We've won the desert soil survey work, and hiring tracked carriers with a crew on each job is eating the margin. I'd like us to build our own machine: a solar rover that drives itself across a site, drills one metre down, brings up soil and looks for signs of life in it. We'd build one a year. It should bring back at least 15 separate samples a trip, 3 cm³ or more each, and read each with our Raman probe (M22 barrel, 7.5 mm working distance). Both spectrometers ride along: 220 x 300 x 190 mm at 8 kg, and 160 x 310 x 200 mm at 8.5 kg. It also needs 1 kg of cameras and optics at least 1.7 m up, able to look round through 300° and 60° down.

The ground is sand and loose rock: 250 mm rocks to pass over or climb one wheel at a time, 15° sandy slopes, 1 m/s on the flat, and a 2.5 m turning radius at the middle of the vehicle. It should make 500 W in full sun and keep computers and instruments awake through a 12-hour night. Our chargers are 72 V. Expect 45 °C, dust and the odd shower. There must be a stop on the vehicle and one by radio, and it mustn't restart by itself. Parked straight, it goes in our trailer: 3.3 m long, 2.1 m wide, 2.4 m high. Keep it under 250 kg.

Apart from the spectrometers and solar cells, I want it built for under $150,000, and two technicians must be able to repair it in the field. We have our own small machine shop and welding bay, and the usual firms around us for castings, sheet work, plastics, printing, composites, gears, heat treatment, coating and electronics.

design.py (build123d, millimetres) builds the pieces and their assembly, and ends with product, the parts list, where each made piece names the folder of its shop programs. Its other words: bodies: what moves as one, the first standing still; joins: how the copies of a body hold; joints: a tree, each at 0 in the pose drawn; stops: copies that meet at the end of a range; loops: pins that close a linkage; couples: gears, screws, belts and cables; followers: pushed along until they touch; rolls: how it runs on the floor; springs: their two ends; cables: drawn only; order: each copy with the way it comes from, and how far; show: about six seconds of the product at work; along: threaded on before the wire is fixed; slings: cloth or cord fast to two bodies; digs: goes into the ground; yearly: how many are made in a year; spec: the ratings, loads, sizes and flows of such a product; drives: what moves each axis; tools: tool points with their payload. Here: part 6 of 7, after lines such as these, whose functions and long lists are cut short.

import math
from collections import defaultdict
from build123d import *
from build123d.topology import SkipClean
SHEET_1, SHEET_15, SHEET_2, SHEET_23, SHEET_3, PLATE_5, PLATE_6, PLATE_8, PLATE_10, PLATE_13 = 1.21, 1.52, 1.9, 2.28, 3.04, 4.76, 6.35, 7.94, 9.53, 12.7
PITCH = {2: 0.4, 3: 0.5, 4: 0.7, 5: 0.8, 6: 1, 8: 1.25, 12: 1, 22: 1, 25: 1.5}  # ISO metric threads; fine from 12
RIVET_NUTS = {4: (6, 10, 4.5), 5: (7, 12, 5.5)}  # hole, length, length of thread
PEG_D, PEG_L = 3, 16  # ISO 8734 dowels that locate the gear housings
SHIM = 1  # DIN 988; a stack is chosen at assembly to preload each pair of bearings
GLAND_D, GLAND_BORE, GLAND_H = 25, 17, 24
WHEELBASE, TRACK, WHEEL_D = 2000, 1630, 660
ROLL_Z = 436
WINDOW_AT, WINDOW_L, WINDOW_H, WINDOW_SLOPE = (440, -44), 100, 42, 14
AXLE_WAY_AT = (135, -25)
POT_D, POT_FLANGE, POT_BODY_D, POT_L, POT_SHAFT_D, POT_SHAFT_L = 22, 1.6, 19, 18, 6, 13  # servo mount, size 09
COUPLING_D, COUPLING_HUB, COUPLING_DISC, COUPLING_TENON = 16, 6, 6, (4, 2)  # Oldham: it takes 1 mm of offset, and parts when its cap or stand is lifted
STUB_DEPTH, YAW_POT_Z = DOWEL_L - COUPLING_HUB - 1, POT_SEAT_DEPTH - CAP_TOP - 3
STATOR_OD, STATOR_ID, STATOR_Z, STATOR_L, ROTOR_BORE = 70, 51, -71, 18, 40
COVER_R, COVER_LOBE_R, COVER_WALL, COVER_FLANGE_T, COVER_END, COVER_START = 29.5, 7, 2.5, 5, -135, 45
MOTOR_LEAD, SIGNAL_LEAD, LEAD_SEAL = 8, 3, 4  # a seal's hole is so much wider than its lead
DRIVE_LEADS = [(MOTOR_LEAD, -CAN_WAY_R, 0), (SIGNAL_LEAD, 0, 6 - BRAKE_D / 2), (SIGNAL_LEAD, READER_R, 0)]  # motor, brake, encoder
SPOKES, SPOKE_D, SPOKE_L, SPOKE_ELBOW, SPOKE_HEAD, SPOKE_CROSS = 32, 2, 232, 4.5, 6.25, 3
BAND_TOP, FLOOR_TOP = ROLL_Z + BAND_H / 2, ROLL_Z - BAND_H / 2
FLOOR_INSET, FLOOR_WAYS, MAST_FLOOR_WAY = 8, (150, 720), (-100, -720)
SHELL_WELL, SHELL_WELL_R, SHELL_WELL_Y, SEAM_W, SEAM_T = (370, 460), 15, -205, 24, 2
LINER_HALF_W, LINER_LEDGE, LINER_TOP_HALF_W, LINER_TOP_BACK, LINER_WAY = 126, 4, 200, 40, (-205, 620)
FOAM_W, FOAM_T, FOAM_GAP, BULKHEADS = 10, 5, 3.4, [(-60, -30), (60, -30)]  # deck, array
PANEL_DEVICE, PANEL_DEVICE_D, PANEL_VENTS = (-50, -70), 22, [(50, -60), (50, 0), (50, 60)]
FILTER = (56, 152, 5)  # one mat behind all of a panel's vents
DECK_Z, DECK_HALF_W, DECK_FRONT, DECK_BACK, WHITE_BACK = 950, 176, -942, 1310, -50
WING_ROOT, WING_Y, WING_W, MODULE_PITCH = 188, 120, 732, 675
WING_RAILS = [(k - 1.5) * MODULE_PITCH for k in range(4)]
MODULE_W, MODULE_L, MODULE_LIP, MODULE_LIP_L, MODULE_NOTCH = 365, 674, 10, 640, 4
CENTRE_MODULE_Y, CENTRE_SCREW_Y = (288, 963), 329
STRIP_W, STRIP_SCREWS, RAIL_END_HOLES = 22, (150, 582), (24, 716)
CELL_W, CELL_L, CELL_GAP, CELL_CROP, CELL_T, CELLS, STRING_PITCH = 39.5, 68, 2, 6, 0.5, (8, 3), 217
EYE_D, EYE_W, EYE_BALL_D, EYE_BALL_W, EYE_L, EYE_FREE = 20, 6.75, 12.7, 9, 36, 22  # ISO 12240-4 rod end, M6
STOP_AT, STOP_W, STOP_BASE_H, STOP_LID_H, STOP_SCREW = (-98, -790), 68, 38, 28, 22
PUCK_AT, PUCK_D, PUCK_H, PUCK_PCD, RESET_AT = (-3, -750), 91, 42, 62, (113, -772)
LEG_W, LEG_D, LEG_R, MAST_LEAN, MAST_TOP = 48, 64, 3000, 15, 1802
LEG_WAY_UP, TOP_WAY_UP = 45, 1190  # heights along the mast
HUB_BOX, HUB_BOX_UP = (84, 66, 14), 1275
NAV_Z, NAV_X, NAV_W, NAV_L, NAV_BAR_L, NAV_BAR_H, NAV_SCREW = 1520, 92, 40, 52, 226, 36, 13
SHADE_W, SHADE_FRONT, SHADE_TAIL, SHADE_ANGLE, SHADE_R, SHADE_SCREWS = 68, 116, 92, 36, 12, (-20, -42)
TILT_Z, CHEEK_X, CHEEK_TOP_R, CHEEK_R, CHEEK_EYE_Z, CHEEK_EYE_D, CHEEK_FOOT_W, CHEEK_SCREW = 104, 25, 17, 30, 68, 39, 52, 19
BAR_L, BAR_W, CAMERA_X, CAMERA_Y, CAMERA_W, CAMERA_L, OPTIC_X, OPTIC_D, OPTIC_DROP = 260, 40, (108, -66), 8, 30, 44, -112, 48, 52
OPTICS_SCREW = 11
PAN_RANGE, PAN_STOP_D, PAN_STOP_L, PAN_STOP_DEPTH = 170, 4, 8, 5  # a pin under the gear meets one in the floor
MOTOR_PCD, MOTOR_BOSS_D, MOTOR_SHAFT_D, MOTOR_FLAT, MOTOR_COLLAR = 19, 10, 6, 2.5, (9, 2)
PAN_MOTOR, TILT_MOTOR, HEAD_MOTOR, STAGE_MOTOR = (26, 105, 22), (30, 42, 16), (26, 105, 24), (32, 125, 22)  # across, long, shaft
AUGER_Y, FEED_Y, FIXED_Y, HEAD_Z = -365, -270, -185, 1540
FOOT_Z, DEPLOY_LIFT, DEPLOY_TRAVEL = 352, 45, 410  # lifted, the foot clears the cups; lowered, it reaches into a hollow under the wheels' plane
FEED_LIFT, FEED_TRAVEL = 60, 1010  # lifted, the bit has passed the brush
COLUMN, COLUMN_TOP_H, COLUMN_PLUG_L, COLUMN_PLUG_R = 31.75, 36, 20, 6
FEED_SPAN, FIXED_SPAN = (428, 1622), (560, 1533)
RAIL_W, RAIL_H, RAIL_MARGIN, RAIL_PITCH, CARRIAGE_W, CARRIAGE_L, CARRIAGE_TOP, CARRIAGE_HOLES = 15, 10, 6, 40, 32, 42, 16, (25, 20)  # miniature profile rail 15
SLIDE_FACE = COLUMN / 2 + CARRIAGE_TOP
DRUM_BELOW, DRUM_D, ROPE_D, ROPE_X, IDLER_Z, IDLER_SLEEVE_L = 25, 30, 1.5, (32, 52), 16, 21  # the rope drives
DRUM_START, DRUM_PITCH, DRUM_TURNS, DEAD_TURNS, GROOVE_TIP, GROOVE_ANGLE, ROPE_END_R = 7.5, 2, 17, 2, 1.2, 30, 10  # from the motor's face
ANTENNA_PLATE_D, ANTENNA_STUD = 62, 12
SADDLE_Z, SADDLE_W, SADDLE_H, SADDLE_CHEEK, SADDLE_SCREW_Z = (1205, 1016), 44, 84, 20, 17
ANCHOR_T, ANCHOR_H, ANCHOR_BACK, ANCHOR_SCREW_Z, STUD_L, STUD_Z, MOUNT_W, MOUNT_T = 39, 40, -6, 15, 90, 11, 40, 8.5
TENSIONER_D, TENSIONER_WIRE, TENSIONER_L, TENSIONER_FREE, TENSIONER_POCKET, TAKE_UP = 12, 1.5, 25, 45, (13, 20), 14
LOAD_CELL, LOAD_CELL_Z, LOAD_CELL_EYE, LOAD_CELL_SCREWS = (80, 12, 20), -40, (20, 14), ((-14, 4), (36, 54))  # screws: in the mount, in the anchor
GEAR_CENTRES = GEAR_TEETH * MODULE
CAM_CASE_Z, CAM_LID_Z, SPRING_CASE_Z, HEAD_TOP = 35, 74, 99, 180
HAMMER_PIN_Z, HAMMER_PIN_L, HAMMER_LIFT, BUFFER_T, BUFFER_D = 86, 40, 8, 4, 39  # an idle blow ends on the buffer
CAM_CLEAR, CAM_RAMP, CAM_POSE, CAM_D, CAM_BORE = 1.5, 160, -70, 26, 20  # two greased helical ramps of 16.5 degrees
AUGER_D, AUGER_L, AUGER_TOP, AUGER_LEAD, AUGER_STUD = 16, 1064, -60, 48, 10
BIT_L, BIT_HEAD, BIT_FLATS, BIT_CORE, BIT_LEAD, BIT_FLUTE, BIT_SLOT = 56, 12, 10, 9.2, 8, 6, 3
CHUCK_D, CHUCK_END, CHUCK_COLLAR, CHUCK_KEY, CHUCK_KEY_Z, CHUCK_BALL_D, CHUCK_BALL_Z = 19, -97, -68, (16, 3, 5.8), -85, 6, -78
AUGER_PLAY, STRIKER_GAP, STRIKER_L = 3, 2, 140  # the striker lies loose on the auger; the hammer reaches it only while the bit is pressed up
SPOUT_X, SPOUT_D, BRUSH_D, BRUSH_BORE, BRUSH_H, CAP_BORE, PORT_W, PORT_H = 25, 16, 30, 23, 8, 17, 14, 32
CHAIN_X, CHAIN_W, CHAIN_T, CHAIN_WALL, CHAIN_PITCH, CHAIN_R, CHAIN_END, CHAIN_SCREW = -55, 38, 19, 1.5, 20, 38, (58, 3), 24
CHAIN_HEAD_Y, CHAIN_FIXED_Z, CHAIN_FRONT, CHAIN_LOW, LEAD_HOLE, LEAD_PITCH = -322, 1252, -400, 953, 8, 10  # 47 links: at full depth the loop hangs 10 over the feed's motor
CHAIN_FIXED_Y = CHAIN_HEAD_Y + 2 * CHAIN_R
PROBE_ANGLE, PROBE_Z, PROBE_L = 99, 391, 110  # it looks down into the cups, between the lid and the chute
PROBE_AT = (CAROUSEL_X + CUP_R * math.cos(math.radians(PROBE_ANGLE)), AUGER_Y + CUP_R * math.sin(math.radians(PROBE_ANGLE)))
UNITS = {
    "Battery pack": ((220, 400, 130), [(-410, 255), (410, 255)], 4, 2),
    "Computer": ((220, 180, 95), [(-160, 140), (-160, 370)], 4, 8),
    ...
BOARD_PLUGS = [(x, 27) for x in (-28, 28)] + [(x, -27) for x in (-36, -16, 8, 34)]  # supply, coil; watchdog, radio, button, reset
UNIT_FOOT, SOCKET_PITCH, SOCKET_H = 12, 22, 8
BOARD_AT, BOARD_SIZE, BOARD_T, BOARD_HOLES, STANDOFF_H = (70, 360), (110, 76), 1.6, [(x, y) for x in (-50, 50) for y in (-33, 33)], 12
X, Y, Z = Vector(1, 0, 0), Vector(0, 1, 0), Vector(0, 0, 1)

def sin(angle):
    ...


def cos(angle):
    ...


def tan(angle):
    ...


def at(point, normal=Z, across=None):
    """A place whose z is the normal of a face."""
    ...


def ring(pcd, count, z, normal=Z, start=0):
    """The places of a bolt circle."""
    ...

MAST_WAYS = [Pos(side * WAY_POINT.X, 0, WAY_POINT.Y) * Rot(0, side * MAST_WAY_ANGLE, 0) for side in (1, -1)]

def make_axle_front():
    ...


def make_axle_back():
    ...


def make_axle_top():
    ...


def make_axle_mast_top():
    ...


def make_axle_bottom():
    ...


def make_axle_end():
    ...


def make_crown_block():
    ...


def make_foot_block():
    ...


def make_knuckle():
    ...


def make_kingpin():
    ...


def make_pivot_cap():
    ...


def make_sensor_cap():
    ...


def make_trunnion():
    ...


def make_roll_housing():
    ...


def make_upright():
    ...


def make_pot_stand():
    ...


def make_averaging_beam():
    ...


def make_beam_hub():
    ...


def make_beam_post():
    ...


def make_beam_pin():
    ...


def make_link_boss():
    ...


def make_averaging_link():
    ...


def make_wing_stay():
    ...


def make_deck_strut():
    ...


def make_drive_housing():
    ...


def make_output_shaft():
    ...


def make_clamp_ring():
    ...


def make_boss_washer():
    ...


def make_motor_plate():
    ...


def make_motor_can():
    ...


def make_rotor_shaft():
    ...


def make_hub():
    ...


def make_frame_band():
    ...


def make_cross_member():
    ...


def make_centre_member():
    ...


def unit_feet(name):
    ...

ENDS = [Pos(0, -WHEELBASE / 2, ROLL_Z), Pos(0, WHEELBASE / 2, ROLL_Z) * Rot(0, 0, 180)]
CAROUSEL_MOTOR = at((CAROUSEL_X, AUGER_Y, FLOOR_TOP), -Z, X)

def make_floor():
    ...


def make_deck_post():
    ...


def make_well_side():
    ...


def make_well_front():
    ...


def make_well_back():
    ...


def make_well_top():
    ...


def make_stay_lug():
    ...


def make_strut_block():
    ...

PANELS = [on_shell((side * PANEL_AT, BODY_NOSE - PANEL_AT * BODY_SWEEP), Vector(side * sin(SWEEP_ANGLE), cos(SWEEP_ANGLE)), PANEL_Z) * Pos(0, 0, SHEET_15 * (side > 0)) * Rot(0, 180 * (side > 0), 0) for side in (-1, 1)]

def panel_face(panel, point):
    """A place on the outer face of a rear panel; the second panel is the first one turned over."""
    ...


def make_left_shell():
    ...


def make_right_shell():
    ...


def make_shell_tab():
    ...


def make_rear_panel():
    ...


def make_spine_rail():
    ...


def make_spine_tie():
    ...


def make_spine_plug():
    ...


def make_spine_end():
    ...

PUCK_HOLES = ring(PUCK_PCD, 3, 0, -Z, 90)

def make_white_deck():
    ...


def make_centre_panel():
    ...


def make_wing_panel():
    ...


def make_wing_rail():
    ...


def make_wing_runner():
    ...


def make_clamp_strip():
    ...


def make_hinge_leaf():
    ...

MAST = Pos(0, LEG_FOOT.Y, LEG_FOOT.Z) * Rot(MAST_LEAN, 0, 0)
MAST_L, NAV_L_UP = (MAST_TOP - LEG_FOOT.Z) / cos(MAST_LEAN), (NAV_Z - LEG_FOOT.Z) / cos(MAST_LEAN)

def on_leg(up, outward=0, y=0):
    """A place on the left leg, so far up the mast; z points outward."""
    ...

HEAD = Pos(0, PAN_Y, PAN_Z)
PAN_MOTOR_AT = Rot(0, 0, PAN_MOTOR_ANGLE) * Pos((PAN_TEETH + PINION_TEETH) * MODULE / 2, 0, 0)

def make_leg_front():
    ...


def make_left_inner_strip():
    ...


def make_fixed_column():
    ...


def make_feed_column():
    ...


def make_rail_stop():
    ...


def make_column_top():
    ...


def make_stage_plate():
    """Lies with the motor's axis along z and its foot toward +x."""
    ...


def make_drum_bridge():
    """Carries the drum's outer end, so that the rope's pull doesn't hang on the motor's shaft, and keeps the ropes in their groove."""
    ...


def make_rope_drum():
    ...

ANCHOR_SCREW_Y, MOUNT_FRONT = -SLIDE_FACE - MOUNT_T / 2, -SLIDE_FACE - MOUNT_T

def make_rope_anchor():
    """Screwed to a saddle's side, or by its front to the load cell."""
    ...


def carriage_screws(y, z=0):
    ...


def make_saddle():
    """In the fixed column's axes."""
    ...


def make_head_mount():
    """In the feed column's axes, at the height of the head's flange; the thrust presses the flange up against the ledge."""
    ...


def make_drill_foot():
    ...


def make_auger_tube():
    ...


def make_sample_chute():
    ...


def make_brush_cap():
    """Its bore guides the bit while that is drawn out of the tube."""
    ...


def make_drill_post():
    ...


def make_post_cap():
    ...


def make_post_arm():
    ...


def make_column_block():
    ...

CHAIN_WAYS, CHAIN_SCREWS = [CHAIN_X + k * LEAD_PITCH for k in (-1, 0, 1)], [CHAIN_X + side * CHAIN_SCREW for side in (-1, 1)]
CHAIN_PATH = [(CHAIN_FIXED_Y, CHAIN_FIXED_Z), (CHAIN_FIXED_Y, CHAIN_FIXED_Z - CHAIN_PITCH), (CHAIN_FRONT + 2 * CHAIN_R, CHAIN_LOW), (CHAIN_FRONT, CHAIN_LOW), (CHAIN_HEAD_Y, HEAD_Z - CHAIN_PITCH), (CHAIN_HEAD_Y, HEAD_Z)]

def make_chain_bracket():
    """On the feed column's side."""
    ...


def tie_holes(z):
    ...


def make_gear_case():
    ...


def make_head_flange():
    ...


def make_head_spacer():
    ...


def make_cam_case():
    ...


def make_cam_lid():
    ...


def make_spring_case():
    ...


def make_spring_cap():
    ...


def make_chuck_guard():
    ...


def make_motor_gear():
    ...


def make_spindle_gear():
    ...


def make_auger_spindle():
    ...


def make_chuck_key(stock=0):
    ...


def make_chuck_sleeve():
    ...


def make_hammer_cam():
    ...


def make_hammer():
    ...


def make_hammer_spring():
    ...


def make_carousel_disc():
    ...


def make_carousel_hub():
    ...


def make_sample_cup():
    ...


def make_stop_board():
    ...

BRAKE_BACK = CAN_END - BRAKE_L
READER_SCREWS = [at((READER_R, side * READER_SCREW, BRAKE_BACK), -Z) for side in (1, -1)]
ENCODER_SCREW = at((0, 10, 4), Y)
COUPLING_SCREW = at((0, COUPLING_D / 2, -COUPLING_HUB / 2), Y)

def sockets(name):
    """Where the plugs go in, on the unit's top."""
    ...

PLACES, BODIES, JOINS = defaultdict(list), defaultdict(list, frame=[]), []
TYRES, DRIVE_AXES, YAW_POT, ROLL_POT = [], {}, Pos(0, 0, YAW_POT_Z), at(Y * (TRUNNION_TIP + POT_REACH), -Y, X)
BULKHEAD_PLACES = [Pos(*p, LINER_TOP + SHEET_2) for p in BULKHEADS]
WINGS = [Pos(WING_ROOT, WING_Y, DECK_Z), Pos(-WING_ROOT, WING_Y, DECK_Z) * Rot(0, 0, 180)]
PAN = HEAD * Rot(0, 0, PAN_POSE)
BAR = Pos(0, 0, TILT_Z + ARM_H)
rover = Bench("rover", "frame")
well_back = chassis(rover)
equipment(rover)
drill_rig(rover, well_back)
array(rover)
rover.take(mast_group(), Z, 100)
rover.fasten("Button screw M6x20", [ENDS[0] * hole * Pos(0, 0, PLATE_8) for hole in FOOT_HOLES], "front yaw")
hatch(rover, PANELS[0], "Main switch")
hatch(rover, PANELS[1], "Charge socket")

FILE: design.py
# ---------------------------------------------------------------- Cables
# Array, 104 V 5.7 A: two strings in series across each wing and along the middle; bus wires and leads to a plug on the well's top, and from its socket to the trackers.
# Battery bus, 72 V 40 A: both packs, each through its 20 A fuse, both trackers and the charge socket. Its only way to a load is the main switch.
# Main bus, 72 V 40 A, behind the main switch: the converter and the contactor.
# Drive bus, 72 V 40 A, behind the contactor: four amplifiers (10 A, 20 A peak in the phases, 8 A from the bus) and the drill controller (5 A an axis).
# 24 V rail, 12 A, from the converter: computers, motion controller, Raman spectrometer, stop board and the drill controller's logic. It stays on at a stop.
# 12 V rail, 8 A, from the converter's second output: radio, gyro and reflectance spectrometer.
# Each way out of a distribution block has its own fuse. A supply cable holds both poles: 2 x 6 mm2 for 40 A, 2 x 4 mm2 for 20 A.
# Wheels: each amplifier has a motor lead (3 x 1.5 mm2 and Hall sensors), a brake lead (24 V output) and an encoder lead; a bus cable joins it to the motion controller.
# Pivot potentiometers and gyro: inputs of the motion controller, a cable each.
# Auger, hammer, deploy, feed, carousel, pan and tilt motors, with their encoders and brakes: the seven axes of the drill controller, a cable each; it limits the 24 V motors to a third of the duty.
# Deploy, feed, carousel, pan and tilt have absolute encoders, and need no homing. The feed's load cell tells the drill controller the weight on the bit.
# Cameras: IEEE 1394 from the first computer to the hub on the mast, which powers them. Fibres go from the fore-optic and from the probe to their spectrometers.
# Stop: watchdog, radio stop and both contacts of the button lie in the contactor's coil circuit. A relay on the stop board keeps it open until the reset button is pressed.
CABLES, TAKEN = [], defaultdict(int)
RED, DARK, GREY, ORANGE, GREEN, TAN = "#b02a20 rubber", "black rubber", "#a4a8b0 rubber", "#d98a2b rubber", "#1f7a5c rubber", "#d9b476 plastic"


def on(body, *points, axes=Pos()):
    return [(body, (axes * Pos(*p)).position) for p in points]


def cable(d, finish, route, radius=None):
    """Runs along the corners of a route, each rounded as far as its neighbours allow."""
    points = [p for _, p in route]
    ways = [(b - a).normalized() for a, b in zip(points, points[1:])]
    cuts = [0] + [(radius or 4 * d) * tan(a.get_angle(b) / 2) for a, b in zip(ways, ways[1:])] + [0]
    room = [min(1, (b - a).length / (cuts[k] + cuts[k + 1] + 0.5)) for k, (a, b) in enumerate(zip(points, points[1:]))]
    through = [[route[0][0], points[0], ways[0]]]
    for k, (body, point) in enumerate(route[1:-1], 1):
        cut = cuts[k] * min(room[k - 1:k + 1])
        through += [[body, point - ways[k - 1] * cut, ways[k - 1]], [body, point + ways[k] * cut, ways[k]]] if cut > 0.5 else [[body, point, ways[k]]]
    CABLES.append({"d": d, "finish": finish, "through": through + [[route[-1][0], points[-1], ways[-1]]]})


def plug(name, copy, z):
    """From the next free socket of a unit, up to the height z."""
    TAKEN[name, copy] += 1
    point = Vector(*UNITS[name][1][copy], FLOOR_TOP - SOCKET_H + 2) + sockets(name)[TAKEN[name, copy] - 1]
    return on("frame", point, (point.X, point.Y, z))


def link(d, finish, first, second, z, *via):
    cable(d, finish, plug(*first, z) + on("frame", *[(*p, z) for p in via]) + plug(*second, z)[::-1])


def board_plug(k, z):
    point = Vector(*BOARD_AT, FLOOR_TOP + STANDOFF_H + BOARD_T) + Vector(BOARD_PLUGS[k])
    return on("frame", point, (point.X, point.Y, z))


def bulkhead(k, dx, dy, z):
    """From a plug on the well's top up to the height z, or from its socket down to it."""
    face = BULKHEAD_PLACES[k].position + Vector(dx, dy)
    return on("frame", face + Z * (24 if z > face.Z else -22), (face.X, face.Y, z))


def well_way(hand, dy, dz):
    """Inward through a side of the well."""
    return on("frame", *[(hand * (LINER_HALF_W + out), LINER_WAY[0] + dy, LINER_WAY[1] + dz) for out in (35, -30)])


MAIN_BUS, DRIVE_BUS, RAIL_24, RAIL_12, BATTERY_BUS = [("Terminal rail", k) for k in range(5)]
MOTION, CONTACTOR, DRILL_DRIVE, RADIO = ("Motion controller", 0), ("Contactor", 0), ("Drill controller", 0), ("Radio", 0)
CONVERTER, GYRO, RAMAN, REFLECTANCE = ("Converter", 0), ("Gyro", 0), ("Raman spectrometer", 0), ("Reflectance spectrometer", 0)

def power_cables():
    link(10, RED, ("Battery pack", 1), ("Fuse holder", 0), 600)
    link(10, RED, ("Battery pack", 0), ("Fuse holder", 1), 588)
    behind = lambda panel, x, depth: on("frame", (x, 0, -depth), (x, 0, -depth - 90), axes=panel_face(panel, PANEL_DEVICE))
    cable(12, RED, behind(PANELS[0], -6, 30) + plug(*BATTERY_BUS, 562)[::-1])
    cable(12, RED, behind(PANELS[0], 6, 30) + plug(*MAIN_BUS, 548)[::-1])
    link(6, RED, ("Power tracker", 0), BATTERY_BUS, 520)
    for k in (0, 1):
        link(10, RED, ("Fuse holder", k), BATTERY_BUS, 535 + 12 * k, (190 - 15 * k, 500))
    link(6, RED, ("Power tracker", 1), BATTERY_BUS, 520)
    cable(10, RED, behind(PANELS[1], 0, 22) + plug(*BATTERY_BUS, 565)[::-1])
    link(12, RED, MAIN_BUS, CONTACTOR, 515)
    link(12, RED, CONTACTOR, DRIVE_BUS, 522)
    link(7, RED, MAIN_BUS, CONVERTER, 645, (-280, -100))
    link(7, DARK, CONVERTER, RAIL_24, 625)
    link(7, DARK, CONVERTER, RAIL_12, 655, (-200, -530), (200, -530), (310, -300))
    for k, (x, y) in enumerate(UNITS["Servo amplifier"][1]):
        link(8, RED, DRIVE_BUS, ("Servo amplifier", k), 600 - 9 * k, *[(math.copysign(195, x) - 57 * (x > 0), y) for y in (60, -490)] * (y < 0))
    link(10, RED, DRIVE_BUS, DRILL_DRIVE, 545, (-210, 40))
    for k, unit in enumerate([("Computer", 0), ("Computer", 1), MOTION, RAMAN, DRILL_DRIVE]):
        link(5, DARK, RAIL_24, unit, 632 + 6 * k, *[(-230, 45)] * (unit == MOTION))
    cable(4, DARK, plug(*RAIL_24, 565) + on("frame", (-230, 50, 565), (-20, 60, 565)) + board_plug(0, 565)[::-1])
    link(5, DARK, RAIL_12, REFLECTANCE, 640)
    link(5, DARK, RAIL_12, RADIO, 632)
    link(4, DARK, RAIL_12, GYRO, 565, (290, -150), (290, -520))


def signal_cables():
    for k, (x, y) in enumerate(UNITS["Servo amplifier"][1]):
        link(4, GREY, MOTION, ("Servo amplifier", k), 572 + 5 * k, *[(math.copysign(138, x), y) for y in (40, -500)] * (y < 0))
    link(4, GREY, MOTION, GYRO, 560, (138, 40), (138, -510))
    link(5, GREY, ("Computer", 0), MOTION, 535)
    link(5, GREY, ("Computer", 0), ("Computer", 1), 530)
    link(5, GREY, ("Computer", 0), RADIO, 668, (0, 50), (280, 50), (300, -40))
    link(5, GREY, ("Computer", 1), DRILL_DRIVE, 555, (-230, 60))
    link(5, GREY, ("Computer", 1), RAMAN, 650)
    link(5, GREY, ("Computer", 1), REFLECTANCE, 675, (300, 70))
    cable(4, GREY, on("frame", (*PROBE_AT, PROBE_Z + PROBE_L), (*PROBE_AT, 660), (190, -50, 660), (-230, -50, 660)) + plug(*RAMAN, 660)[::-1], 45)
    cable(4, DARK, plug(*CONTACTOR, 490) + board_plug(1, 490)[::-1])
    cable(4, GREY, plug(*MOTION, 500) + board_plug(2, 500)[::-1])
    cable(4, GREY, plug(*RADIO, 590) + on("frame", (290, -400, 590), (270, 30, 590)) + board_plug(3, 590)[::-1])
    top, under = DECK_Z + SHEET_3, DECK_Z - 15
    gland = Vector(STOP_AT[0], STOP_AT[1] - STOP_W / 2 - 16, top + 14)
    cable(5, DARK, on("frame", gland, gland - Y * 30, (-160, gland.Y - 30, top + 6), (-175, -700, top + 12), (-150, -480, top + 22), (-112, -170, top + 22), (-112, -140, under)) + bulkhead(0, -3, -2, under)[::-1], 25)
    cable(5, DARK, bulkhead(0, -3, -2, 780) + board_plug(4, 780)[::-1])
    leads = [(4, (*PUCK_AT, top), -134, (3, -2), plug("Computer", 0, 790)), (3, (*RESET_AT, top - 20), -140, (0, 4), board_plug(5, 770))]
    for d, start, x, pin, inside in leads:
        cable(d, DARK, on("frame", start, (*start[:2], 912), (x, -620, 912), (x, -200, 912), (x, -60, under)) + bulkhead(0, *pin, under)[::-1])
        cable(d, DARK, bulkhead(0, *pin, inside[1][1].Z) + inside[::-1])
    side = FIXED_Y + COLUMN / 2 + 6
    cable(5, GREEN, on("frame", (0, FIXED_Y + 15, FIXED_SPAN[1] + COLUMN_TOP_H + 26), (0, side + 22, FIXED_SPAN[1] + COLUMN_TOP_H + 26), (26, side + 6, 1480), (26, side + 6, 1290), (85, -160, 1190), (62, -150, 1080), (96, -160, 960),
                       (96, -200, 700)) + well_way(1, 0, 0)[::-1] + on("frame", (170, -500, 640)) + plug(*RADIO, 640)[::-1], 30)


def steering_loop(axle, hand, fore, x, across, up):
    """From the grommet in an axle's back, round a loop with 80 mm to spare at full lock, and up through the floor's gland at x."""
    point = lambda x, y, z: (hand * x, fore * (WHEELBASE / 2 - y), ROLL_Z + z)
    (way_x, way_z), gland = AXLE_WAY_AT, WHEELBASE / 2 - FLOOR_WAYS[1]
    return (on(axle, point(way_x + across, 0, way_z + up), point(way_x + across, 100, way_z + up))
            + on("frame", point(245 + across, 150 - across, up - 72), point(275 + across, gland + across, up - 76), point(x - up, gland + across, up - 78), point(x - up, gland + across, 70 + up)))


def axle_cables():
    for (name, axes), amplifier in zip(DRIVE_AXES.items(), (1, 0, 2, 3)):
        axle, middle = name.split()[0] + " yaw", axes.position
        hand, fore = math.copysign(1, middle.X), math.copysign(1, middle.Y)
        leads = [(DARK, STATOR_Z - 5, (4, 0)), (DARK, BRAKE_BACK, (-1, 5)), (GREY, BRAKE_BACK - 8, (-1, -5))]
        for (d, x, y), (finish, z, (across, up)) in zip(DRIVE_LEADS, leads):
            inside = lambda x, z: (hand * x, fore * WHEELBASE / 2, ROLL_Z + z + 1.3 * up)
            loop = steering_loop(axle, hand, fore, FLOOR_WAYS[0], across, up)
            cable(d, finish, on(axle, (x, y, z), (x, y, -160), axes=axes) + on(axle, inside(WINDOW_AT[0], -50), inside(310, -44)) + loop + plug("Servo amplifier", amplifier, loop[-1][1].Z)[::-1])
    for end, axes, fore in zip(("front", "rear"), ENDS, (-1, 1)):
        loop = steering_loop(f"{end} yaw", -fore, fore, FLOOR_WAYS[0], -5, 0)
        lane = [(138, -520), (138, 40)] * (end == "front")
        cable(3, GREY, on(f"{end} yaw", (0, POT_BODY_D / 2, YAW_POT_Z - POT_L + 4), (0, 40, YAW_POT_Z - POT_L + 4), (120, 90, -72), axes=axes) + loop[2:-1]
              + on("frame", *[(*p, 548) for p in [tuple(loop[-1][1])[:2], *lane]]) + plug(*MOTION, 548)[::-1])
        back = ROLL_POT.position.Y + POT_L
        cable(3, GREY, on("frame", (0, back, 0), (0, back + 16, 0), (0, back + 16, 105), axes=axes) + on("frame", *[(*p, ROLL_Z + 105) for p in lane]) + plug(*MOTION, ROLL_Z + 105)[::-1])


def mast_cables():
    """Four cables leave through the floor, run with the wheel's leads into the front axle, and climb inside the right leg."""
    far = lambda place: (-place.position.X, place.position.Y, place.position.Z)
    mast = lambda *points: on("front yaw", *points, axes=MAST)
    back = LEG_D / 2

    def trunk(unit, dx, dy, z, out=30):
        loop = steering_loop("front yaw", -1, -1, -MAST_FLOOR_WAY[0], 0.7 * dy, 0.7 * dx)[::-1]
        loop[-2:] = [(body, point + X * 6) for body, point in loop[-2:]]
        climb = [far(on_leg(up, dx, dy)) for up in (LEG_WAY_UP + dx, *range(200, TOP_WAY_UP - 50, 125))]
        top = on_leg(TOP_WAY_UP, dx).position
        lane = [(math.copysign(240, UNITS[unit[0]][1][0][0]) + dx, y, z) for y in (20, -520) if y < UNITS[unit[0]][1][0][1]]
        return (plug(*unit, z) + on("frame", *lane, (*tuple(loop[0][1])[:2], z)) + loop[1:] + on("front yaw", (dx, dy, -65), (dx, dy, 14), axes=ENDS[0] * MAST_WAYS[1])
                + mast(*climb, (-top.X, dy, TOP_WAY_UP + dy), (-top.X, back + out, TOP_WAY_UP + dy)))

    cable(5, DARK, trunk(("Computer", 0), -4, -4, 660, 40) + mast((-20, back + 40, HUB_BOX_UP - 25), (-20, back + HUB_BOX[2], HUB_BOX_UP - 25)), 18)
    motor = PAN_MOTOR_AT.position
    slack = on("front yaw", (-70, 60, -150), (-70, 20, -16), (-62, -88, -16), (-56, -88, -128), (motor.X, motor.Y, -128), (motor.X, motor.Y, -PAN_MOTOR[1]), axes=HEAD)
    cable(4, GREY, trunk(DRILL_DRIVE, 4, -4, 676) + mast((-75, back + 30, TOP_WAY_UP - 20)) + slack, 40)
    cable(4, DARK, trunk(DRILL_DRIVE, -4, 4, 682) + on("front yaw", (-40, 150, -90), (0, 150, 0), axes=HEAD) + on("pan", (0, 150, 70), (0, 70, TILT_Z), (45, 45, TILT_Z - 38), (45, 0, TILT_Z - 38), (8, 0, TILT_Z - 38), (8, 0, TILT_Z - TILT_MOTOR[0] / 2), axes=PAN), 30)
    cable(4, GREY, trunk(REFLECTANCE, 4, 4, 672) + on("front yaw", (-10, 190, -120), (40, 290, 10), axes=HEAD) + on("tilt", (OPTIC_X, 130, -OPTIC_DROP), (OPTIC_X, 45, -OPTIC_DROP), axes=PAN * BAR), 40)
    rear = CAMERA_Y + CAMERA_L / 2 + 16
    low = -CAMERA_W / 2
    arch = [(-150, y, z) for y, z in ((170, low), (115, low), (115, 100), (0, 100), (0, low), (rear + 40, low))]  # the far camera's slack stands beside the bar's end
    bight = [(-25, 120, 0), (-25, -12, 16), (48, -12, 16), (48, rear + 60, 0)]  # the near camera's slack lies loose over the bar
    for x, socket, finish, slack, lead, radius in zip(CAMERA_X, (20, -20), (DARK, GREY), (bight, arch), (60, 40), (45, 70)):
        cable(5, finish, mast((socket, back + HUB_BOX[2], HUB_BOX_UP + 20), (socket, back + 70, HUB_BOX_UP + 20)) + on("front yaw", (socket * 2, 190, 40), axes=HEAD)
              + on("tilt", *slack, (x, rear + lead, low), (x, rear, low), axes=PAN * BAR), radius)
    for side in (1, -1):
        x = side * NAV_X
        cable(5, GREY, mast((side * 30, back + HUB_BOX[2], HUB_BOX_UP - 15), (side * 60, back + 75, HUB_BOX_UP - 20), (x + side * 45, back + 60, NAV_L_UP + 95), (x + side * 45, back + 30, NAV_L_UP - 20), (x + side * 40, back - 5, NAV_L_UP - 190), (x + side * 25, back + 75, NAV_L_UP - 215),
                            (x, back + 110, NAV_L_UP), (x, back, NAV_L_UP)), 60)


def drill_cables():
    """Five leads enter the well; four of them hang in a loop for the deployment, and three go on through the chain."""
    high, over = CHAIN_FIXED_Z + PLATE_10 + 22, HEAD_Z + 30
    way = lambda k: well_way(-1, 6.5 * cos(72 * k), 6.5 * sin(72 * k))
    supply = lambda k: plug(*DRILL_DRIVE, way(k)[0][1].Z) + way(k)
    hanging = lambda k: supply(k) + on("frame", (-96, -215 - 6 * k, 510), (-96, -275 - 6 * k, 510)) + on("deploy", (-96, -275 - 6 * k, 1000))
    tops = [Vector(-GEAR_CENTRES, AUGER_Y, HEAD_Z + CAM_LID_Z + PLATE_6 + HEAD_MOTOR[1]), Vector(GEAR_CENTRES, AUGER_Y, HEAD_Z + PLATE_6 + HEAD_MOTOR[1])]
    cell, beside, behind = Vector(-MOUNT_W / 2, FEED_Y + MOUNT_FRONT - LOAD_CELL[1] / 2, HEAD_Z + LOAD_CELL_Z), -MOUNT_W / 2 - 11, CHAIN_HEAD_Y + 19
    rises = [[(CHAIN_WAYS[0], CHAIN_HEAD_Y, tops[0].Z + 38), tops[0] + Z * 38, tops[0]],
             [(CHAIN_WAYS[1], CHAIN_HEAD_Y, over), (42, CHAIN_HEAD_Y, over), (42, CHAIN_HEAD_Y - 4, tops[1].Z + 38), tops[1] + Z * 38, tops[1]],
             [(CHAIN_WAYS[2], CHAIN_HEAD_Y, over - 6), (beside, behind, over - 6), (beside, behind, HEAD_Z - 12), (beside, cell.Y, cell.Z), cell]]
    for k, (x, rise, d) in enumerate(zip(CHAIN_WAYS, rises, (5, 5, 3))):
        loop = on("deploy", *[(x, *p) for p in CHAIN_PATH[:3]]) + on("feed", *[(x, *p) for p in CHAIN_PATH[3:]])
        cable(d, ORANGE, hanging(k) + on("deploy", (-96, -275 - 6 * k, high + 6 * k), (x, CHAIN_FIXED_Y, high + 6 * k)) + loop[:1])
        cable(d, ORANGE, loop, CHAIN_R)
        cable(d, ORANGE, loop[-1:] + on("feed", *rise))
    motor = lambda body, y, span, rise: on(body, *[(-96, y, span[0] - DRUM_BELOW + STAGE_MOTOR[0] / 2 + z) for z in (rise, -1)])
    cable(5, ORANGE, supply(3) + on("frame", (-84, -225, 880)) + on("deploy", (-84, FEED_Y + 12, 880)) + motor("deploy", FEED_Y, FEED_SPAN, 30))
    cable(5, ORANGE, supply(4) + motor("frame", FIXED_Y, FIXED_SPAN, 25))
    top = CAROUSEL_MOTOR.position + Z * STAGE_MOTOR[1]
    cable(5, ORANGE, plug(*DRILL_DRIVE, 552) + on("frame", (-170, -505, 552), (170, -505, 552), (top.X, top.Y, 552), top))
    for base, slide, y, span, z, travel in (("frame", "deploy", FIXED_Y, FIXED_SPAN, SADDLE_Z[0], DEPLOY_TRAVEL), ("deploy", "feed", FEED_Y, FEED_SPAN, HEAD_Z + LOAD_CELL_Z, FEED_TRAVEL)):
        r, low, top = DRUM_D / 2, span[0] - DRUM_BELOW, span[1] + IDLER_Z
        rope = lambda body, x, dy, z, way: [body, (x, y + dy, z), way]
        lay = max(COLUMN / 2 + DRUM_START + (1 + DEAD_TURNS) * DRUM_PITCH, ROPE_X[1] - travel / math.pi / DRUM_D * DRUM_PITCH)
        lift, beside = ROPE_X[0], lay + 1.5 * DRUM_PITCH
        over = [rope(slide, lift, -r, z + STUD_Z + STUD_L / 2, Z), rope(base, lift, -r, top, Z), rope(base, lift, 0, top + r, Y), rope(base, lift, r, top, -Z), rope(base, beside, r, low, -Z), rope(f"{slide} drum", beside, 0, low - r, -Y)]
        under = [rope(slide, ROPE_X[1], -r, z - STUD_Z - STUD_L / 2, -Z), rope(base, lay, -r, low, -Z), rope(f"{slide} drum", lay, 0, low - r, Y)]
        CABLES.extend({"d": ROPE_D, "finish": "stainless steel", "through": through} for through in (over, under))


def array_cables():
    """Bus wires lie along the ends of the strings."""
    edge, z = CELLS[0] * (CELL_W + CELL_GAP) / 2 + 0.5, SHEET_1 + 1.5
    over = lambda x: [(x, y + dy, z + rise) for y in WING_RAILS[1:3] for dy, rise in ((-20, 0), (-12, SHEET_2), (12, SHEET_2), (20, 0))]
    plugged = lambda k: on("frame", (BULKHEADS[1][0] + 4 * k - 10, 110, 893), (BULKHEADS[1][0] + 4 * k - 10, 40, DECK_Z - 15)) + bulkhead(1, 4.5 * cos(60 * k), 4.5 * sin(60 * k), DECK_Z - 15)[::-1]
    for axes, hand, tracker in zip(WINGS, (1, -1), (1, 0)):
        last = WING_RAILS[-1] - STRIP_W
        for x in (MODULE_W / 2 - edge, MODULE_W / 2 + edge, WING_W - MODULE_W / 2 - edge, WING_W - MODULE_W / 2 + edge):
            cable(3, TAN, on("frame", (x, -last, z), *over(x), (x, last, z), axes=axes))
        y = hand * 560
        cable(3, TAN, on("frame", (MODULE_W / 2 + edge, y, z + 3), (WING_W - MODULE_W / 2 - edge, y, z + 3), axes=axes))
        for k, (x, out) in enumerate(((MODULE_W / 2 - edge, -6), (WING_W - MODULE_W / 2 + edge, WING_W + 3))):
            down = on("frame", (x, y + 30 * k, z + 3), (out, y + 30 * k, z + 3), (out, y + 30 * k, -14), (out - 20 * k, y + 30 * k, -14), axes=axes)[:3 + k]
            ways = [(hand * 182, down[-1][1].Y, DECK_Z - 14)] * k + [(hand * 182, down[-1][1].Y, 893), (BULKHEADS[1][0] + hand * 12, down[-1][1].Y - 60, 893)]
            cable(3, (RED, DARK)[k], down[:2 + 2 * k] + on("frame", *ways) + plugged(4 * tracker + k), 9)
        cable(7, DARK, bulkhead(1, hand * 4, 0, 790) + on("frame", (hand * 120, 60, 790), (hand * 340, 540, 790)) + plug("Power tracker", tracker, 700)[::-1])
        rear = CENTRE_MODULE_Y[1] + MODULE_L / 2 - STRIP_W
        cable(3, TAN, on("frame", (hand * edge, CENTRE_MODULE_Y[0] - 320, DECK_Z + z), (hand * edge, CENTRE_MODULE_Y[0] + 320, DECK_Z + z)))
        cable(3, TAN, on("frame", (hand * edge, CENTRE_MODULE_Y[1] - 320, DECK_Z + z), (hand * edge, rear, DECK_Z + z)))
        cable(3, (RED, DARK)[hand < 0], on("frame", (hand * edge, 640 - 50 * (hand < 0) + 20 * hand, DECK_Z + z + 3), (hand * 182, 640 - 50 * (hand < 0) + 20 * hand, DECK_Z + z + 3), (hand * 182, 640 - 50 * (hand < 0) + 20 * hand, 893),
                                           (BULKHEADS[1][0] + hand * 4, 520, 893)) + plugged(2 + tracker), 9)
    cable(3, TAN, on("frame", (edge, CENTRE_MODULE_Y[0] + 320, DECK_Z + z + 3), (-edge, CENTRE_MODULE_Y[1] - 320, DECK_Z + z + 3)))


power_cables()
signal_cables()
axle_cables()
mast_cables()
drill_cables()
array_cables()


def made(name, material, finish):
    planned = {"threads": threads(3, 11, tie_holes(0))} if name == "Gear case" else {}
    return {"folder": name.lower().replace(" ", "_"), "material": material, "finish": finish, **planned}


def bought(name, material, finish, grams, threads=(), **words):
    return {"bought": name, "material": material, "finish": finish, "grams": grams, **({"threads": list(threads)} if threads else {}), **words}


def threads(m, depth, places, male=False):
    return [{"male": male, "d": m, "pitch": PITCH[m], "from": p.position, "to": (p * Pos(0, 0, -depth)).position} for p in places]


AL, AL_SHEET, AL_HARD, STEEL, STAINLESS = "aluminium 6061-T6", "aluminium 5052-H32", "aluminium 7075-T6", "alloy steel 42CrMo4", "stainless steel 303"
BARE, BLACK, GOLD, WHITE = "aluminium", "#1b1b1d anodised aluminium", "#c9a91c anodised aluminium", "#f3f3ea paint"
MADE = {
    (AL_SHEET, BARE): ["Axle front", "Axle back", "Axle top", "Axle mast top", "Axle bottom", "Floor", "Shell tab", "Spine end", "Leg front", "Leg back", "Left outer strip", "Left inner strip",
                       "Right outer strip", "Right inner strip", "Mast foot", "Navigation bar", "Sunshade", "Cap plate", "Post cap", "Carousel disc", "Well side", "Well front", "Well back", "Well top", "Brush cap",
                       "Crown plate", "Cup tray", "Rail cap", "Runner cap"],
    (AL, BARE): ["Axle end", "Crown block", "Foot block", "Pivot cap", "Sensor cap", "Roll housing", "Upright", "Pot stand", "Averaging beam", "Beam hub", "Beam post", "Link boss", "Averaging link", "Wing stay", "Deck strut",
                 "Motor plate", "Motor can", "Hub", "Frame band", "Cross member", "Centre member", "Deck post", "Stay lug", "Strut block", "Spine rail", "Spine tie", "Spine plug", "Wing rail", "Wing runner", "Hinge leaf",
                 "Pan housing", "Pan cover", "Pan spindle", "Tilt cheek", "Tilt arm", "Camera bar", "Drill post", "Post arm", "Carousel hub", "Sample cup", "Left leg plug", "Right leg plug"],
    (AL_HARD, BARE): ["Knuckle", "Drive housing", "Pan gear", "Rope drum"],
    (AL_HARD, BLACK): ["Rope anchor"],
    (STEEL, "steel"): ["Kingpin", "Beam pin", "Clamp ring", "Motor gear", "Spindle gear", "Hammer cam", "Hammer", "Sampling bit"],
    (STEEL, "zinc steel"): ["Trunnion", "Output shaft", "Auger spindle", "Chuck sleeve"],
    ("tool steel O1", "steel"): ["Chuck key"],
    (STAINLESS, "stainless steel"): ["Rotor shaft", "Pan pinion", "Tilt pin", "Auger tube"],
    ("stainless steel 304", "stainless steel"): ["Boss washer"],
    (AL_SHEET, WHITE): ["White deck", "Centre panel", "Wing panel", "Clamp strip"],
    (AL_SHEET, "#6c6f78 paint"): ["Rear panel"],
    (AL, BLACK): ["Fixed column", "Feed column", "Column block", "Chain bracket", "Head mount", "Stage plate", "Drum bridge", "Drill foot", "Gear case", "Cam case", "Spring case", "Spring cap", "Rail stop",
                  "Column plate", "Antenna plate"],
    (AL, GOLD): ["Saddle", "Column top", "Head flange", "Head spacer", "Cam lid", "Chuck guard", "Rope guide"],
    ("ABS", "#f3f3ea plastic"): ["Left shell", "Right shell"],
    ("PA12", "black plastic"): ["Sample chute", "Drive cover"],
    ("foam", "black rubber"): ["Drive gasket"],
    ("felt", "grey felt"): ["Cup lid"],
    ("spring steel", "steel"): ["Hammer spring"],
    ("FR4", "green"): ["Stop board"],
}
REDUCER = "strain wave reducer, cup component set 25, high torque, 100 to 1, 87 N m, output on 8 x M6"
WHEEL_MOTOR = "frameless torque motor 70 x 18, bore 40, 72 V winding, 1.25 N m, 3.5 N m peak, 3600 rpm, Hall sensors"
BRAKE = "spring-applied brake 1 N m, 24 V, bore 8, 56 x 29, flange"
ENCODER = "incremental ring encoder 20 x 8 with read head, bore 8, 8192 steps"
POT = "precision potentiometer 22 mm, 5k, servo mount, ball bearings"
ROD_END = "male rod end M6, right-hand, bore 6, 6 kN"
STOP = "emergency stop station 68 x 68, 38 mm head, 2 NC, M4 brass inserts"
IDLER = "wire rope pulley 30 with ball bearing and sleeve, bore 6"
COUPLING = "Oldham coupling 16 x 18, set screw hubs, bores 6, acetal disc"
BULKHEAD = "circular connector, 12 poles, 250 V 10 A, IP67, M22 panel thread, bayonet plug"
MOTOR_HOLES = threads(3, 7, ring(MOTOR_PCD, 3, 0, start=90))
GEAR_MOTORS = {
    "Pan motor": ("planetary gear motor 26 mm, 24 V, 40 rpm, 0.9 N m, 1.5 N m peak, multi-turn absolute encoder", "black", 230),
    "Tilt motor": ("strain wave servo actuator 30 mm, 24 V, 100 to 1, 2 N m, 3.3 N m peak, absolute encoder", "black", 150),
    "Auger motor": ("brushless planetary gear motor 26 mm, 72 V 100 W, 180 rpm, 4.2 N m, 6.5 N m peak, keyed shaft, encoder", "stainless steel", 330),
    "Hammer motor": ("brushless planetary gear motor 26 mm, 72 V 100 W, 480 rpm, 1.6 N m, 2.7 N m peak, keyed shaft, encoder", "stainless steel", 310),
    "Stage motor": ("planetary gear motor 32 mm, 24 V, 20 rpm, 4.5 N m, 6.5 N m peak, keyed shaft, brake and multi-turn absolute encoder", "black", 480),
}
BEARINGS = {
    "Ball bearing": ("BEARING 6001", 14, 7),
    "Gear bearing": ("BEARING 6801", 4, 2),
    "Output bearing": ("angular contact ball bearing 71908, 40 x 62 x 12, 14 kN", 70, 42),
    "Pivot bearing": ("taper roller bearing 32007 with sealing ring, 35 x 62 x 18", 75, 150),
    "Pan bearing": ("thin section bearing 25 x 41 x 8, four-point, 2.9 kN", 25, 15),
}
RATINGS = {
    "Battery pack": ("lithium polymer battery pack 72 V 1500 Wh with protection circuit and thermistor", "#24344f plastic", 12000),
    "Computer": ("rugged computer 2.4 GHz, 24 V 35 W, IEEE 1394", "black", 3800),
    "Motion controller": ("eight-axis motion controller with 800 MHz processor and analogue inputs, 24 V 10 W", BARE, 1100),
    "Servo amplifier": ("brushless servo amplifier 100 V, 10 A, 20 A peak", "black", 450),
    "Power tracker": ("solar power tracker, 150 V in, 72 V out, 400 W", BARE, 1000),
    "Converter": ("DC converter 72 V, two outputs: 24 V 12 A and 12 V 8 A", BARE, 1100),
    "Radio": ("radio modem with stop receiver, 12 V 6 W", BARE, 500),
    "Gyro": ("fibre optic gyro with inclinometers, 12 V 3 W", "black", 600),
    "Drill controller": ("seven-axis servo drive 72 V, 5 A an axis, 24 V logic, bridge input", "black", 1500),
    "Raman spectrometer": ("Raman spectrometer 532 nm, 24 V 20 W", "black", 8000),
    "Reflectance spectrometer": ("field spectrometer 350 to 2500 nm, 12 V 25 W", "light grey plastic", 8500),
    "Terminal rail": ("power distribution block, two poles, eight fused ways, 100 V 60 A", "grey plastic", 300),
    "Contactor": ("DC contactor 100 V 100 A, coil 24 V", "black plastic", 400),
    "Fuse holder": ("fuse holder with fuse 20 A 125 V DC", "black plastic", 90),
}
BOUGHT = {
    "Tyre": bought("knobbly bicycle tyre 24 x 3.0 with inner tube", "rubber", "#202020 rubber", 1900),
    "Rim": bought("bicycle rim 507 x 46, 32 holes, with valve", "aluminium", BARE, 850),
    "Spoke": bought("bicycle spoke 2.0 x 232, J-bend", "stainless steel", "stainless steel", 6, threads(2, 10, [Pos(0, 0, SPOKE_L)], True), flexible=True),
    "Spoke nipple": bought("spoke nipple 2.0 x 14", "brass", "nickel", 1, threads(2, 14, [Pos(0, 0, 3)])),
    "Circular spline": bought(REDUCER, "cast iron", "grey steel", 210),
    "Flexspline": bought(REDUCER, "alloy steel", "bright steel", 84),
    "Wave generator": bought(REDUCER, "bearing steel", "bright steel", 126),
    "Motor stator": bought(WHEEL_MOTOR, "laminated steel and copper", "copper", 274),
    "Motor rotor": bought(WHEEL_MOTOR, "steel ring with neodymium magnets", "nickel", 112),
    "Brake body": bought(BRAKE, "steel", "zinc steel", 300, threads(3, 6, READER_SCREWS)),
    "Brake disc": bought(BRAKE, "steel with friction lining", "steel", 30),
    "Encoder ring": bought(ENCODER, "steel", "steel", 15, threads(3, 6, [ENCODER_SCREW])),
    "Encoder reader": bought(ENCODER, "plastic", "black plastic", 8),
    "Shaft seal": bought("rotary shaft seal 48 x 62 x 7, type A, nbr", "rubber NBR", "black rubber", 14),
    "Key": bought("parallel key DIN 6885 A 4 x 4 x 10", "steel", "steel", 1),
    "Brake key": bought("parallel key DIN 6885 A 2 x 2 x 8", "steel", "steel", 0.3),
    "Gear key": bought("parallel key DIN 6885 A 3 x 3 x 14", "steel", "steel", 1),
    "Dowel": bought("hardened dowel pin 6 m6 x 24, steel, ISO 8734", "hardened steel, 60 HRC", "ground steel", 5.3),
    "Housing dowel": bought(f"hardened dowel pin {PEG_D} m6 x {PEG_L}, steel, ISO 8734", "hardened steel, 60 HRC", "ground steel", 0.9),
    "Stop pin": bought(f"hardened dowel pin {PAN_STOP_D} m6 x {PAN_STOP_L}, steel, ISO 8734", "hardened steel, 60 HRC", "ground steel", 0.8),
    "Wave spring": bought("wave spring washer for bearing 6001, 23.4 x 27.4 x 0.3, free height 2.5, 40 N", "spring steel", "blackened steel", 0.4, flexible=True),
    "Coupling hub": bought(COUPLING, "aluminium", BARE, 3, threads(3, (COUPLING_D - POT_SHAFT_D) / 2, [COUPLING_SCREW])),
    "Coupling disc": bought(COUPLING, "acetal (POM)", "black plastic", 1.2),
    "Cable gland": bought("cable gland M25 x 1.5 with four-hole seal, IP68", "PA6", "black plastic", 14, threads(GLAND_D, 9, [Pos()], True)),
    "Gland nut": bought("gland lock nut M25 x 1.5", "PA6", "black plastic", 3, threads(GLAND_D, 5, [Pos(0, 0, 5)])),
    "Bulkhead socket": bought(BULKHEAD, "aluminium", "black", 40, threads(22, 22, [Pos()], True)),
    "Bulkhead plug": bought(BULKHEAD, "aluminium", "black", 30),
    "Well seal": bought(f"self-adhesive foam tape {FOAM_W} x {FOAM_T}, closed cell EPDM", "foam", "black rubber", 12),
    "Filter mat": bought(f"self-adhesive open-cell foam filter mat {FILTER[0]} x {FILTER[1]} x {FILTER[2]}", "foam", "black rubber", 2),
    "Well plug": bought("rubber blanking plug 12", "rubber EPDM", "black rubber", 2),
    "Lead bush": bought("rubber sleeve grommet 8 x 5.2 x 10", "rubber EPDM", "black rubber", 0.4),
    **{f"{end} seam strip": bought(f"self-adhesive sealing strip {SEAM_W} x {SEAM_T}", "rubber EPDM", "black rubber", 50) for end in ("Front", "Rear")},
    "Threaded insert": {"bought": "INSERT M4x4"},
    "Ring screw M6x16": bought("thumb screw M6 x 16 with pull ring", "stainless steel", "stainless steel", 10, threads(6, 16, [Pos()], True)),
    "Rope spring": bought(f"compression spring, wire {TENSIONER_WIRE}, {TENSIONER_D} x {TENSIONER_FREE} free, 11 active coils, ground ends, 4 N/mm", "spring steel", "zinc steel", 6),
    "Stop sleeve": bought(f"round spacer sleeve 4.3 x 8 x {TENSIONER_L}", "aluminium", BARE, 2.4),
    "Stud washer": bought("large washer ISO 7093 M4", "stainless steel", "stainless steel", 0.8),
    "Load cell": bought("single-point load cell 50 kg, side mounted, 80 x 12 x 20, IP66, 5 V bridge", "aluminium", BARE, 42),
    "Rope stud": bought(f"swaged stud terminal M4 x {STUD_L} for 1.5 mm wire rope", "stainless steel", "stainless steel", 5, threads(4, STUD_L, [Pos(0, 0, STUD_L / 2)], True)),
    **{f"{name} shim": bought(f"shim ring {shaft} x {outside} x {SHIM}, steel, DIN 988", "steel", "steel", grams) for name, shaft, outside, grams in (("Output", 40, 50, 5.5), ("Kingpin", 50, 62, 8), ("Trunnion", 35, 45, 5))},
    **{f"{name} grommet": bought(f"push-in rubber grommet for a 30 mm hole, 30 x 24, {wall} mm panel", "rubber", "black rubber", 4.5, flexible=True) for name, wall in (("Well", 1.5), ("Wall", 3))},
    "Blind grommet": bought("push-in rubber grommet, blind, for a 30 mm hole, 3 mm panel", "rubber", "black rubber", 5, flexible=True),
    **{f"{name} lead grommet": bought(f"sealing grommet IP67 for a {d + LEAD_SEAL} mm hole and a {d} mm cable, {COVER_WALL} mm panel", "rubber EPDM", "black rubber", 0.1 * d, flexible=True)
       for name, d in (("Motor", MOTOR_LEAD), ("Signal", SIGNAL_LEAD))},
    **{f"Rivet nut M{m}": bought(f"blind rivet nut M{m}, small countersunk head, sheet 1.5-3.5, steel", "zinc steel", "zinc steel", 0.3 * m, threads(m, thread, [Pos(0, 0, thread - length)])) for m, (_, length, thread) in RIVET_NUTS.items()},
    "Shaft washer": bought("end washer 3.2 x 14 x 1", "stainless steel", "stainless steel", 1),
    "Post washer": bought("large washer ISO 7093 M5", "stainless steel", "stainless steel", 1.5),
    "Washer M5": {"bought": "ISO7089 M5"},
    "Potentiometer": bought(POT, "aluminium", "black", 20),
    "Potentiometer shaft": bought(POT, "stainless steel", "stainless steel", 4),
    "Rod end": bought(ROD_END, "zinc steel", "zinc steel", 15, threads(6, 22, [Pos(0, 0, EYE_L)], True)),
    "Rod end ball": bought(ROD_END, "bearing steel", "chrome", 5),

    "Standoff": bought("hexagon standoff M3 x 12, female both ends", "brass", "nickel", 2, threads(3, STANDOFF_H, [Pos(0, 0, STANDOFF_H)])),
    "Cell string": bought("string of 24 triple-junction gallium arsenide solar cells 40 x 68 with cover glass and bypass diodes, 52 V 14 W", "glass", "#454b63 plastic", 85),
    "Stop base": bought(STOP, "PC", "black plastic", 70, threads(4, 8, [at((side * STOP_SCREW, 0, 0), -Z) for side in (1, -1)])),
    "Stop lid": bought(STOP, "PC", "#f0cd12 plastic", 50),
    "Stop button": bought(STOP, "PC", "#d83228 plastic", 50),
    "Satellite puck": bought("satellite receiver puck 91 x 42, 12 V 1 W, M4 brass inserts", "PC", "black plastic", 330, threads(4, 8, PUCK_HOLES)),
    "Reset button": bought("sealed push button 24 V 2 A, 1 NO, M12 panel thread", "PA6", "black plastic", 8, threads(12, 20, [Pos()], True)),
    "Button nut": bought("panel nut M12 x 1", "brass", "nickel", 2, threads(12, 3, [Pos(0, 0, 3)])),
    "Raman probe": bought("Raman fibre probe 532 nm, 7.5 mm working distance, M22 x 1 barrel", "aluminium", "black", 180, threads(22, 24, [Pos(0, 0, 24)], True)),
    "Antenna": bought("rod antenna 2.4 GHz 8 dBi with M6 stud", "glass fibre", "#9aa0a8 paint", 260, threads(6, ANTENNA_STUD, [Pos()], True)),
    "Main switch": bought("battery isolator switch 100 V 100 A, M22 panel thread", "PA6", "black plastic", 90, threads(22, 30, [Pos()], True)),
    "Charge socket": bought("circular charging socket 100 V 20 A, M22 panel thread", "aluminium", "black", 40, threads(22, 22, [Pos()], True)),
    "Panel nut": bought("panel nut M22 x 1", "brass", "nickel", 8, threads(22, 4, [Pos(0, 0, 4)])),
    "Head camera": bought("IEEE 1394 camera 1280 x 960 with C-mount lens, 12 V 2 W", "aluminium", "black", 120, threads(3, 6, [at((0, CAMERA_W / 2, CAMERA_Y + side * OPTICS_SCREW), Y) for side in (1, -1)])),
    "Fore optic": bought("spectrometer fore-optic 1 degree, with fibre socket", "aluminium", "black", 350, threads(3, 6, [at((0, OPTIC_DROP, side * OPTICS_SCREW), Y) for side in (1, -1)])),
    "Navigation camera": bought("IEEE 1394 camera with wide C-mount lens, 12 V 2 W", "aluminium", "black", 220,
                                threads(4, 8, [at((side * NAV_SCREW, 0, 0), -Z) for side in (1, -1)]) + threads(3, 8, [at((0, NAV_W / 2, -y - PLATE_5), Y) for y in SHADE_SCREWS])),
    "Idler sheave": bought(IDLER, "aluminium", BARE, 18),
    "Idler sleeve": bought(IDLER, "stainless steel", "stainless steel", 9),
    "Auger": bought(f"flighted hammer drill rod {AUGER_D} x {AUGER_L}, SDS-plus shank, M6 stud for the bit", "alloy steel", "bright steel", 1140, threads(6, AUGER_STUD, [Pos()], True)),
    "Carbide tip": bought(f"carbide tip for {AUGER_D} mm masonry drills, ground, {BIT_SLOT} thick", "tungsten carbide", "dark grey steel", 4),
    "Auger brush": bought(f"inward ring brush {BRUSH_D} x {BRUSH_H}, bore 10, nylon bristles", "PA6", "black plastic", 5),
    "Chuck ball": {"bought": f"BALL {CHUCK_BALL_D}"},
    "Circlip": bought("circlip DIN 471, 19 x 1.2", "spring steel", "blackened steel", 1.2, flexible=True),
    "Bore circlip": bought("bore circlip DIN 472 28 x 1.2, groove 29.4 x 1.3", "spring steel", "blackened steel", 1.8, flexible=True),
    "Gear circlip": bought("circlip DIN 471, 12 x 1", "spring steel", "blackened steel", 0.5, flexible=True),
    "Hammer buffer": bought(f"polyurethane buffer ring {CAM_D + 1} x {BUFFER_D} x {BUFFER_T}, 90 Shore A", "TPU", "#c9781c rubber", 3),
    "Energy chain": bought(f"cable chain {CHAIN_W} x {CHAIN_T}, pitch {CHAIN_PITCH}, radius {CHAIN_R}, 47 links, with pivoting end links", "PA6", "#2a2c2e plastic", 200, flexible=True),
    "Camera hub": bought("IEEE 1394 hub, five ports, 12 V 1 W", "aluminium", "black", 110),
    "Hammer pin": bought(f"hardened dowel pin 6 m6 x {HAMMER_PIN_L}, steel, ISO 8734", "hardened steel, 60 HRC", "ground steel", 9),
    "Striker": bought(f"hardened headed punch pin DIN 9861 D, 6 x {STRIKER_L}", "hardened tool steel, 62 HRC", "ground steel", 32),
    **{name: bought(sold, "aluminium", finish, grams, threads(4, 8, [at((*p, 0), -Z) for p in unit_feet(name)])) for name, (sold, finish, grams) in RATINGS.items()},
    **{name: bought(sold, "steel", finish, grams, MOTOR_HOLES) for name, (sold, finish, grams) in GEAR_MOTORS.items()},
    **{f"{name} shaft": bought(sold, "steel", "steel", 6) for name, (sold, _, _) in GEAR_MOTORS.items()},
    **{f"{name} {part} ring": bought(sold, "bearing steel", "ground steel", weight) for name, (sold, *grams) in BEARINGS.items() for part, weight in zip(("outer", "inner"), grams)},
}
for kind, span in (("Fixed", FIXED_SPAN), ("Feed", FEED_SPAN)):
    guide = f"profile rail miniature 15, {span[1] - span[0] - 2 * RAIL_MARGIN} long, with two carriages, 4.6 kN"
    BOUGHT[f"{kind} rail"] = bought(guide, "bearing steel", "dark grey steel", round(1.06 * (span[1] - span[0])))
    BOUGHT[f"{kind} carriage"] = bought(guide, "bearing steel", "dark grey steel", 59, threads(3, 4, carriage_screws(-SLIDE_FACE)))
# Alloy screws are class 12.9, hub screws 10.9, the rest A2-70. Every screw and plain nut is set with medium threadlocker.
STANDARDS = {"Cap screw": "ISO4762", "Alloy screw": "ISO4762", "Button screw": "ISO7380", "Hub screw": "ISO7380", "Black screw": "ISO7380", "Set screw": "ISO4026", "Tie rod": "ROD",
             "Nut": "ISO4032", "Thin nut": "ISO4035", "Lock nut": "ISO10511"}
SCREW_FINISHES = {"Black screw": "blackened steel", "Alloy screw": "zinc steel", "Hub screw": "zinc steel"}
for piece in PLACES:
    kind, _, size = piece.rpartition(" ")
    if kind in STANDARDS:
        BOUGHT[piece] = {"bought": f"{STANDARDS[kind]} {size}", "finish": SCREW_FINISHES.get(kind, "stainless steel")}


def copies(piece, part):
    return [place * part for place in PLACES[piece]]


if __name__ == "__main__":
    assembly = Compound(children=[
        *copies("Frame band", make_frame_band()),  # Frame band
        *copies("Cross member", make_cross_member()),  # Cross member
        *copies("Centre member", make_centre_member()),  # Centre member
        *copies("Beam post", make_beam_post()),  # Beam post
        *copies("Roll housing", make_roll_housing()),  # Roll housing
        *copies("Floor", make_floor()),  # Floor
        *copies("Deck post", make_deck_post()),  # Deck post
        *copies("Drill post", make_drill_post()),  # Drill post
        *copies("Post arm", make_post_arm()),  # Post arm
        *copies("Post cap", make_post_cap()),  # Post cap
        *copies("Shell tab", make_shell_tab()),  # Shell tab
        *copies("Stay lug", make_stay_lug()),  # Stay lug
        *copies("Well side", make_well_side()),  # Well side
        *copies("Well front", make_well_front()),  # Well front
        *copies("Well back", make_well_back()),  # Well back
        *copies("Well top", make_well_top()),  # Well top
        *copies("Beam pin", make_beam_pin()),  # Beam pin
        *copies("Averaging beam", make_averaging_beam()),  # Averaging beam
        *copies("Beam hub", make_beam_hub()),  # Beam hub
        *copies("Link boss", make_link_boss()),  # Link boss
        *copies("Strut block", make_strut_block()),  # Strut block
        *copies("Axle front", make_axle_front()),  # Axle front
        *copies("Crown block", make_crown_block()),  # Crown block
        *copies("Foot block", make_foot_block()),  # Foot block
        *copies("Axle mast top", make_axle_mast_top()),  # Axle mast top
        *copies("Axle bottom", make_axle_bottom()),  # Axle bottom
        *copies("Axle back", make_axle_back()),  # Axle back
        *copies("Axle end", make_axle_end()),  # Axle end
        *copies("Knuckle", make_knuckle()),  # Knuckle
        *copies("Trunnion", make_trunnion()),  # Trunnion
        *copies("Kingpin", make_kingpin()),  # Kingpin
        *copies("Pivot cap", make_pivot_cap()),  # Pivot cap
        *copies("Sensor cap", make_sensor_cap()),  # Sensor cap
        *copies("Drive housing", make_drive_housing()),  # Drive housing
        *copies("Output shaft", make_output_shaft()),  # Output shaft
        *copies("Clamp ring", make_clamp_ring()),  # Clamp ring
        *copies("Boss washer", make_boss_washer()),  # Boss washer
        *copies("Rotor shaft", make_rotor_shaft()),  # Rotor shaft
        *copies("Motor plate", make_motor_plate()),  # Motor plate
        *copies("Motor can", make_motor_can()),  # Motor can
        *copies("Hub", make_hub()),  # Hub
        *copies("Upright", make_upright()),  # Upright
        *copies("Pot stand", make_pot_stand()),  # Pot stand
        *copies("Averaging link", make_averaging_link()),  # Averaging link
        *copies("Axle top", make_axle_top()),  # Axle top
        *copies("Stop board", make_stop_board()),  # Stop board
        *copies("Fixed column", make_fixed_column()),  # Fixed column
        *copies("Column block", make_column_block()),  # Column block
        *copies("Rail stop", make_rail_stop()),  # Rail stop
        *copies("Column top", make_column_top()),  # Column top
        *copies("Stage plate", make_stage_plate()),  # Stage plate
        *copies("Drum bridge", make_drum_bridge()),  # Drum bridge
        *copies("Rope drum", make_rope_drum()),  # Rope drum
        *copies("Saddle", make_saddle()),  # Saddle
        *copies("Rope anchor", make_rope_anchor()),  # Rope anchor
        *copies("Feed column", make_feed_column()),  # Feed column
        *copies("Chain bracket", make_chain_bracket()),  # Chain bracket
        *copies("Head mount", make_head_mount()),  # Head mount
        *copies("Gear case", make_gear_case()),  # Gear case
        *copies("Auger spindle", make_auger_spindle()),  # Auger spindle
        *copies("Chuck key", make_chuck_key()),  # Chuck key
        *copies("Chuck sleeve", make_chuck_sleeve()),  # Chuck sleeve
        *copies("Spindle gear", make_spindle_gear()),  # Spindle gear
        *copies("Head flange", make_head_flange()),  # Head flange
        *copies("Motor gear", make_motor_gear()),  # Motor gear
        *copies("Head spacer", make_head_spacer()),  # Head spacer
        *copies("Cam case", make_cam_case()),  # Cam case
        *copies("Hammer cam", make_hammer_cam()),  # Hammer cam
        *copies("Cam lid", make_cam_lid()),  # Cam lid
        *copies("Hammer", make_hammer()),  # Hammer
        *copies("Hammer spring", make_hammer_spring()),  # Hammer spring
        *copies("Spring case", make_spring_case()),  # Spring case
        *copies("Spring cap", make_spring_cap()),  # Spring cap
        *copies("Chuck guard", make_chuck_guard()),  # Chuck guard
        *copies("Drill foot", make_drill_foot()),  # Drill foot
        *copies("Auger tube", make_auger_tube()),  # Auger tube
        *copies("Sample chute", make_sample_chute()),  # Sample chute
        *copies("Brush cap", make_brush_cap()),  # Brush cap
        *copies("Carousel disc", make_carousel_disc()),  # Carousel disc
        *copies("Carousel hub", make_carousel_hub()),  # Carousel hub
        *copies("Sample cup", make_sample_cup()),  # Sample cup
        *copies("Spine rail", make_spine_rail()),  # Spine rail
        *copies("Spine tie", make_spine_tie()),  # Spine tie
        *copies("Hinge leaf", make_hinge_leaf()),  # Hinge leaf
        *copies("Spine plug", make_spine_plug()),  # Spine plug
        *copies("Spine end", make_spine_end()),  # Spine end
        *copies("Deck strut", make_deck_strut()),  # Deck strut
        *copies("Left shell", make_left_shell()),  # Left shell
        *copies("Rear panel", make_rear_panel()),  # Rear panel
        *copies("Right shell", make_right_shell()),  # Right shell
        *copies("White deck", make_white_deck()),  # White deck
        *copies("Centre panel", make_centre_panel()),  # Centre panel
        *copies("Wing runner", make_wing_runner()),  # Wing runner
        *copies("Wing rail", make_wing_rail()),  # Wing rail
        *copies("Wing panel", make_wing_panel()),  # Wing panel
        *copies("Clamp strip", make_clamp_strip()),  # Clamp strip
        *copies("Wing stay", make_wing_stay()),  # Wing stay
        *copies("Leg front", make_leg_front()),  # Leg front
        *copies("Left inner strip", make_left_inner_strip()),  # Left inner strip
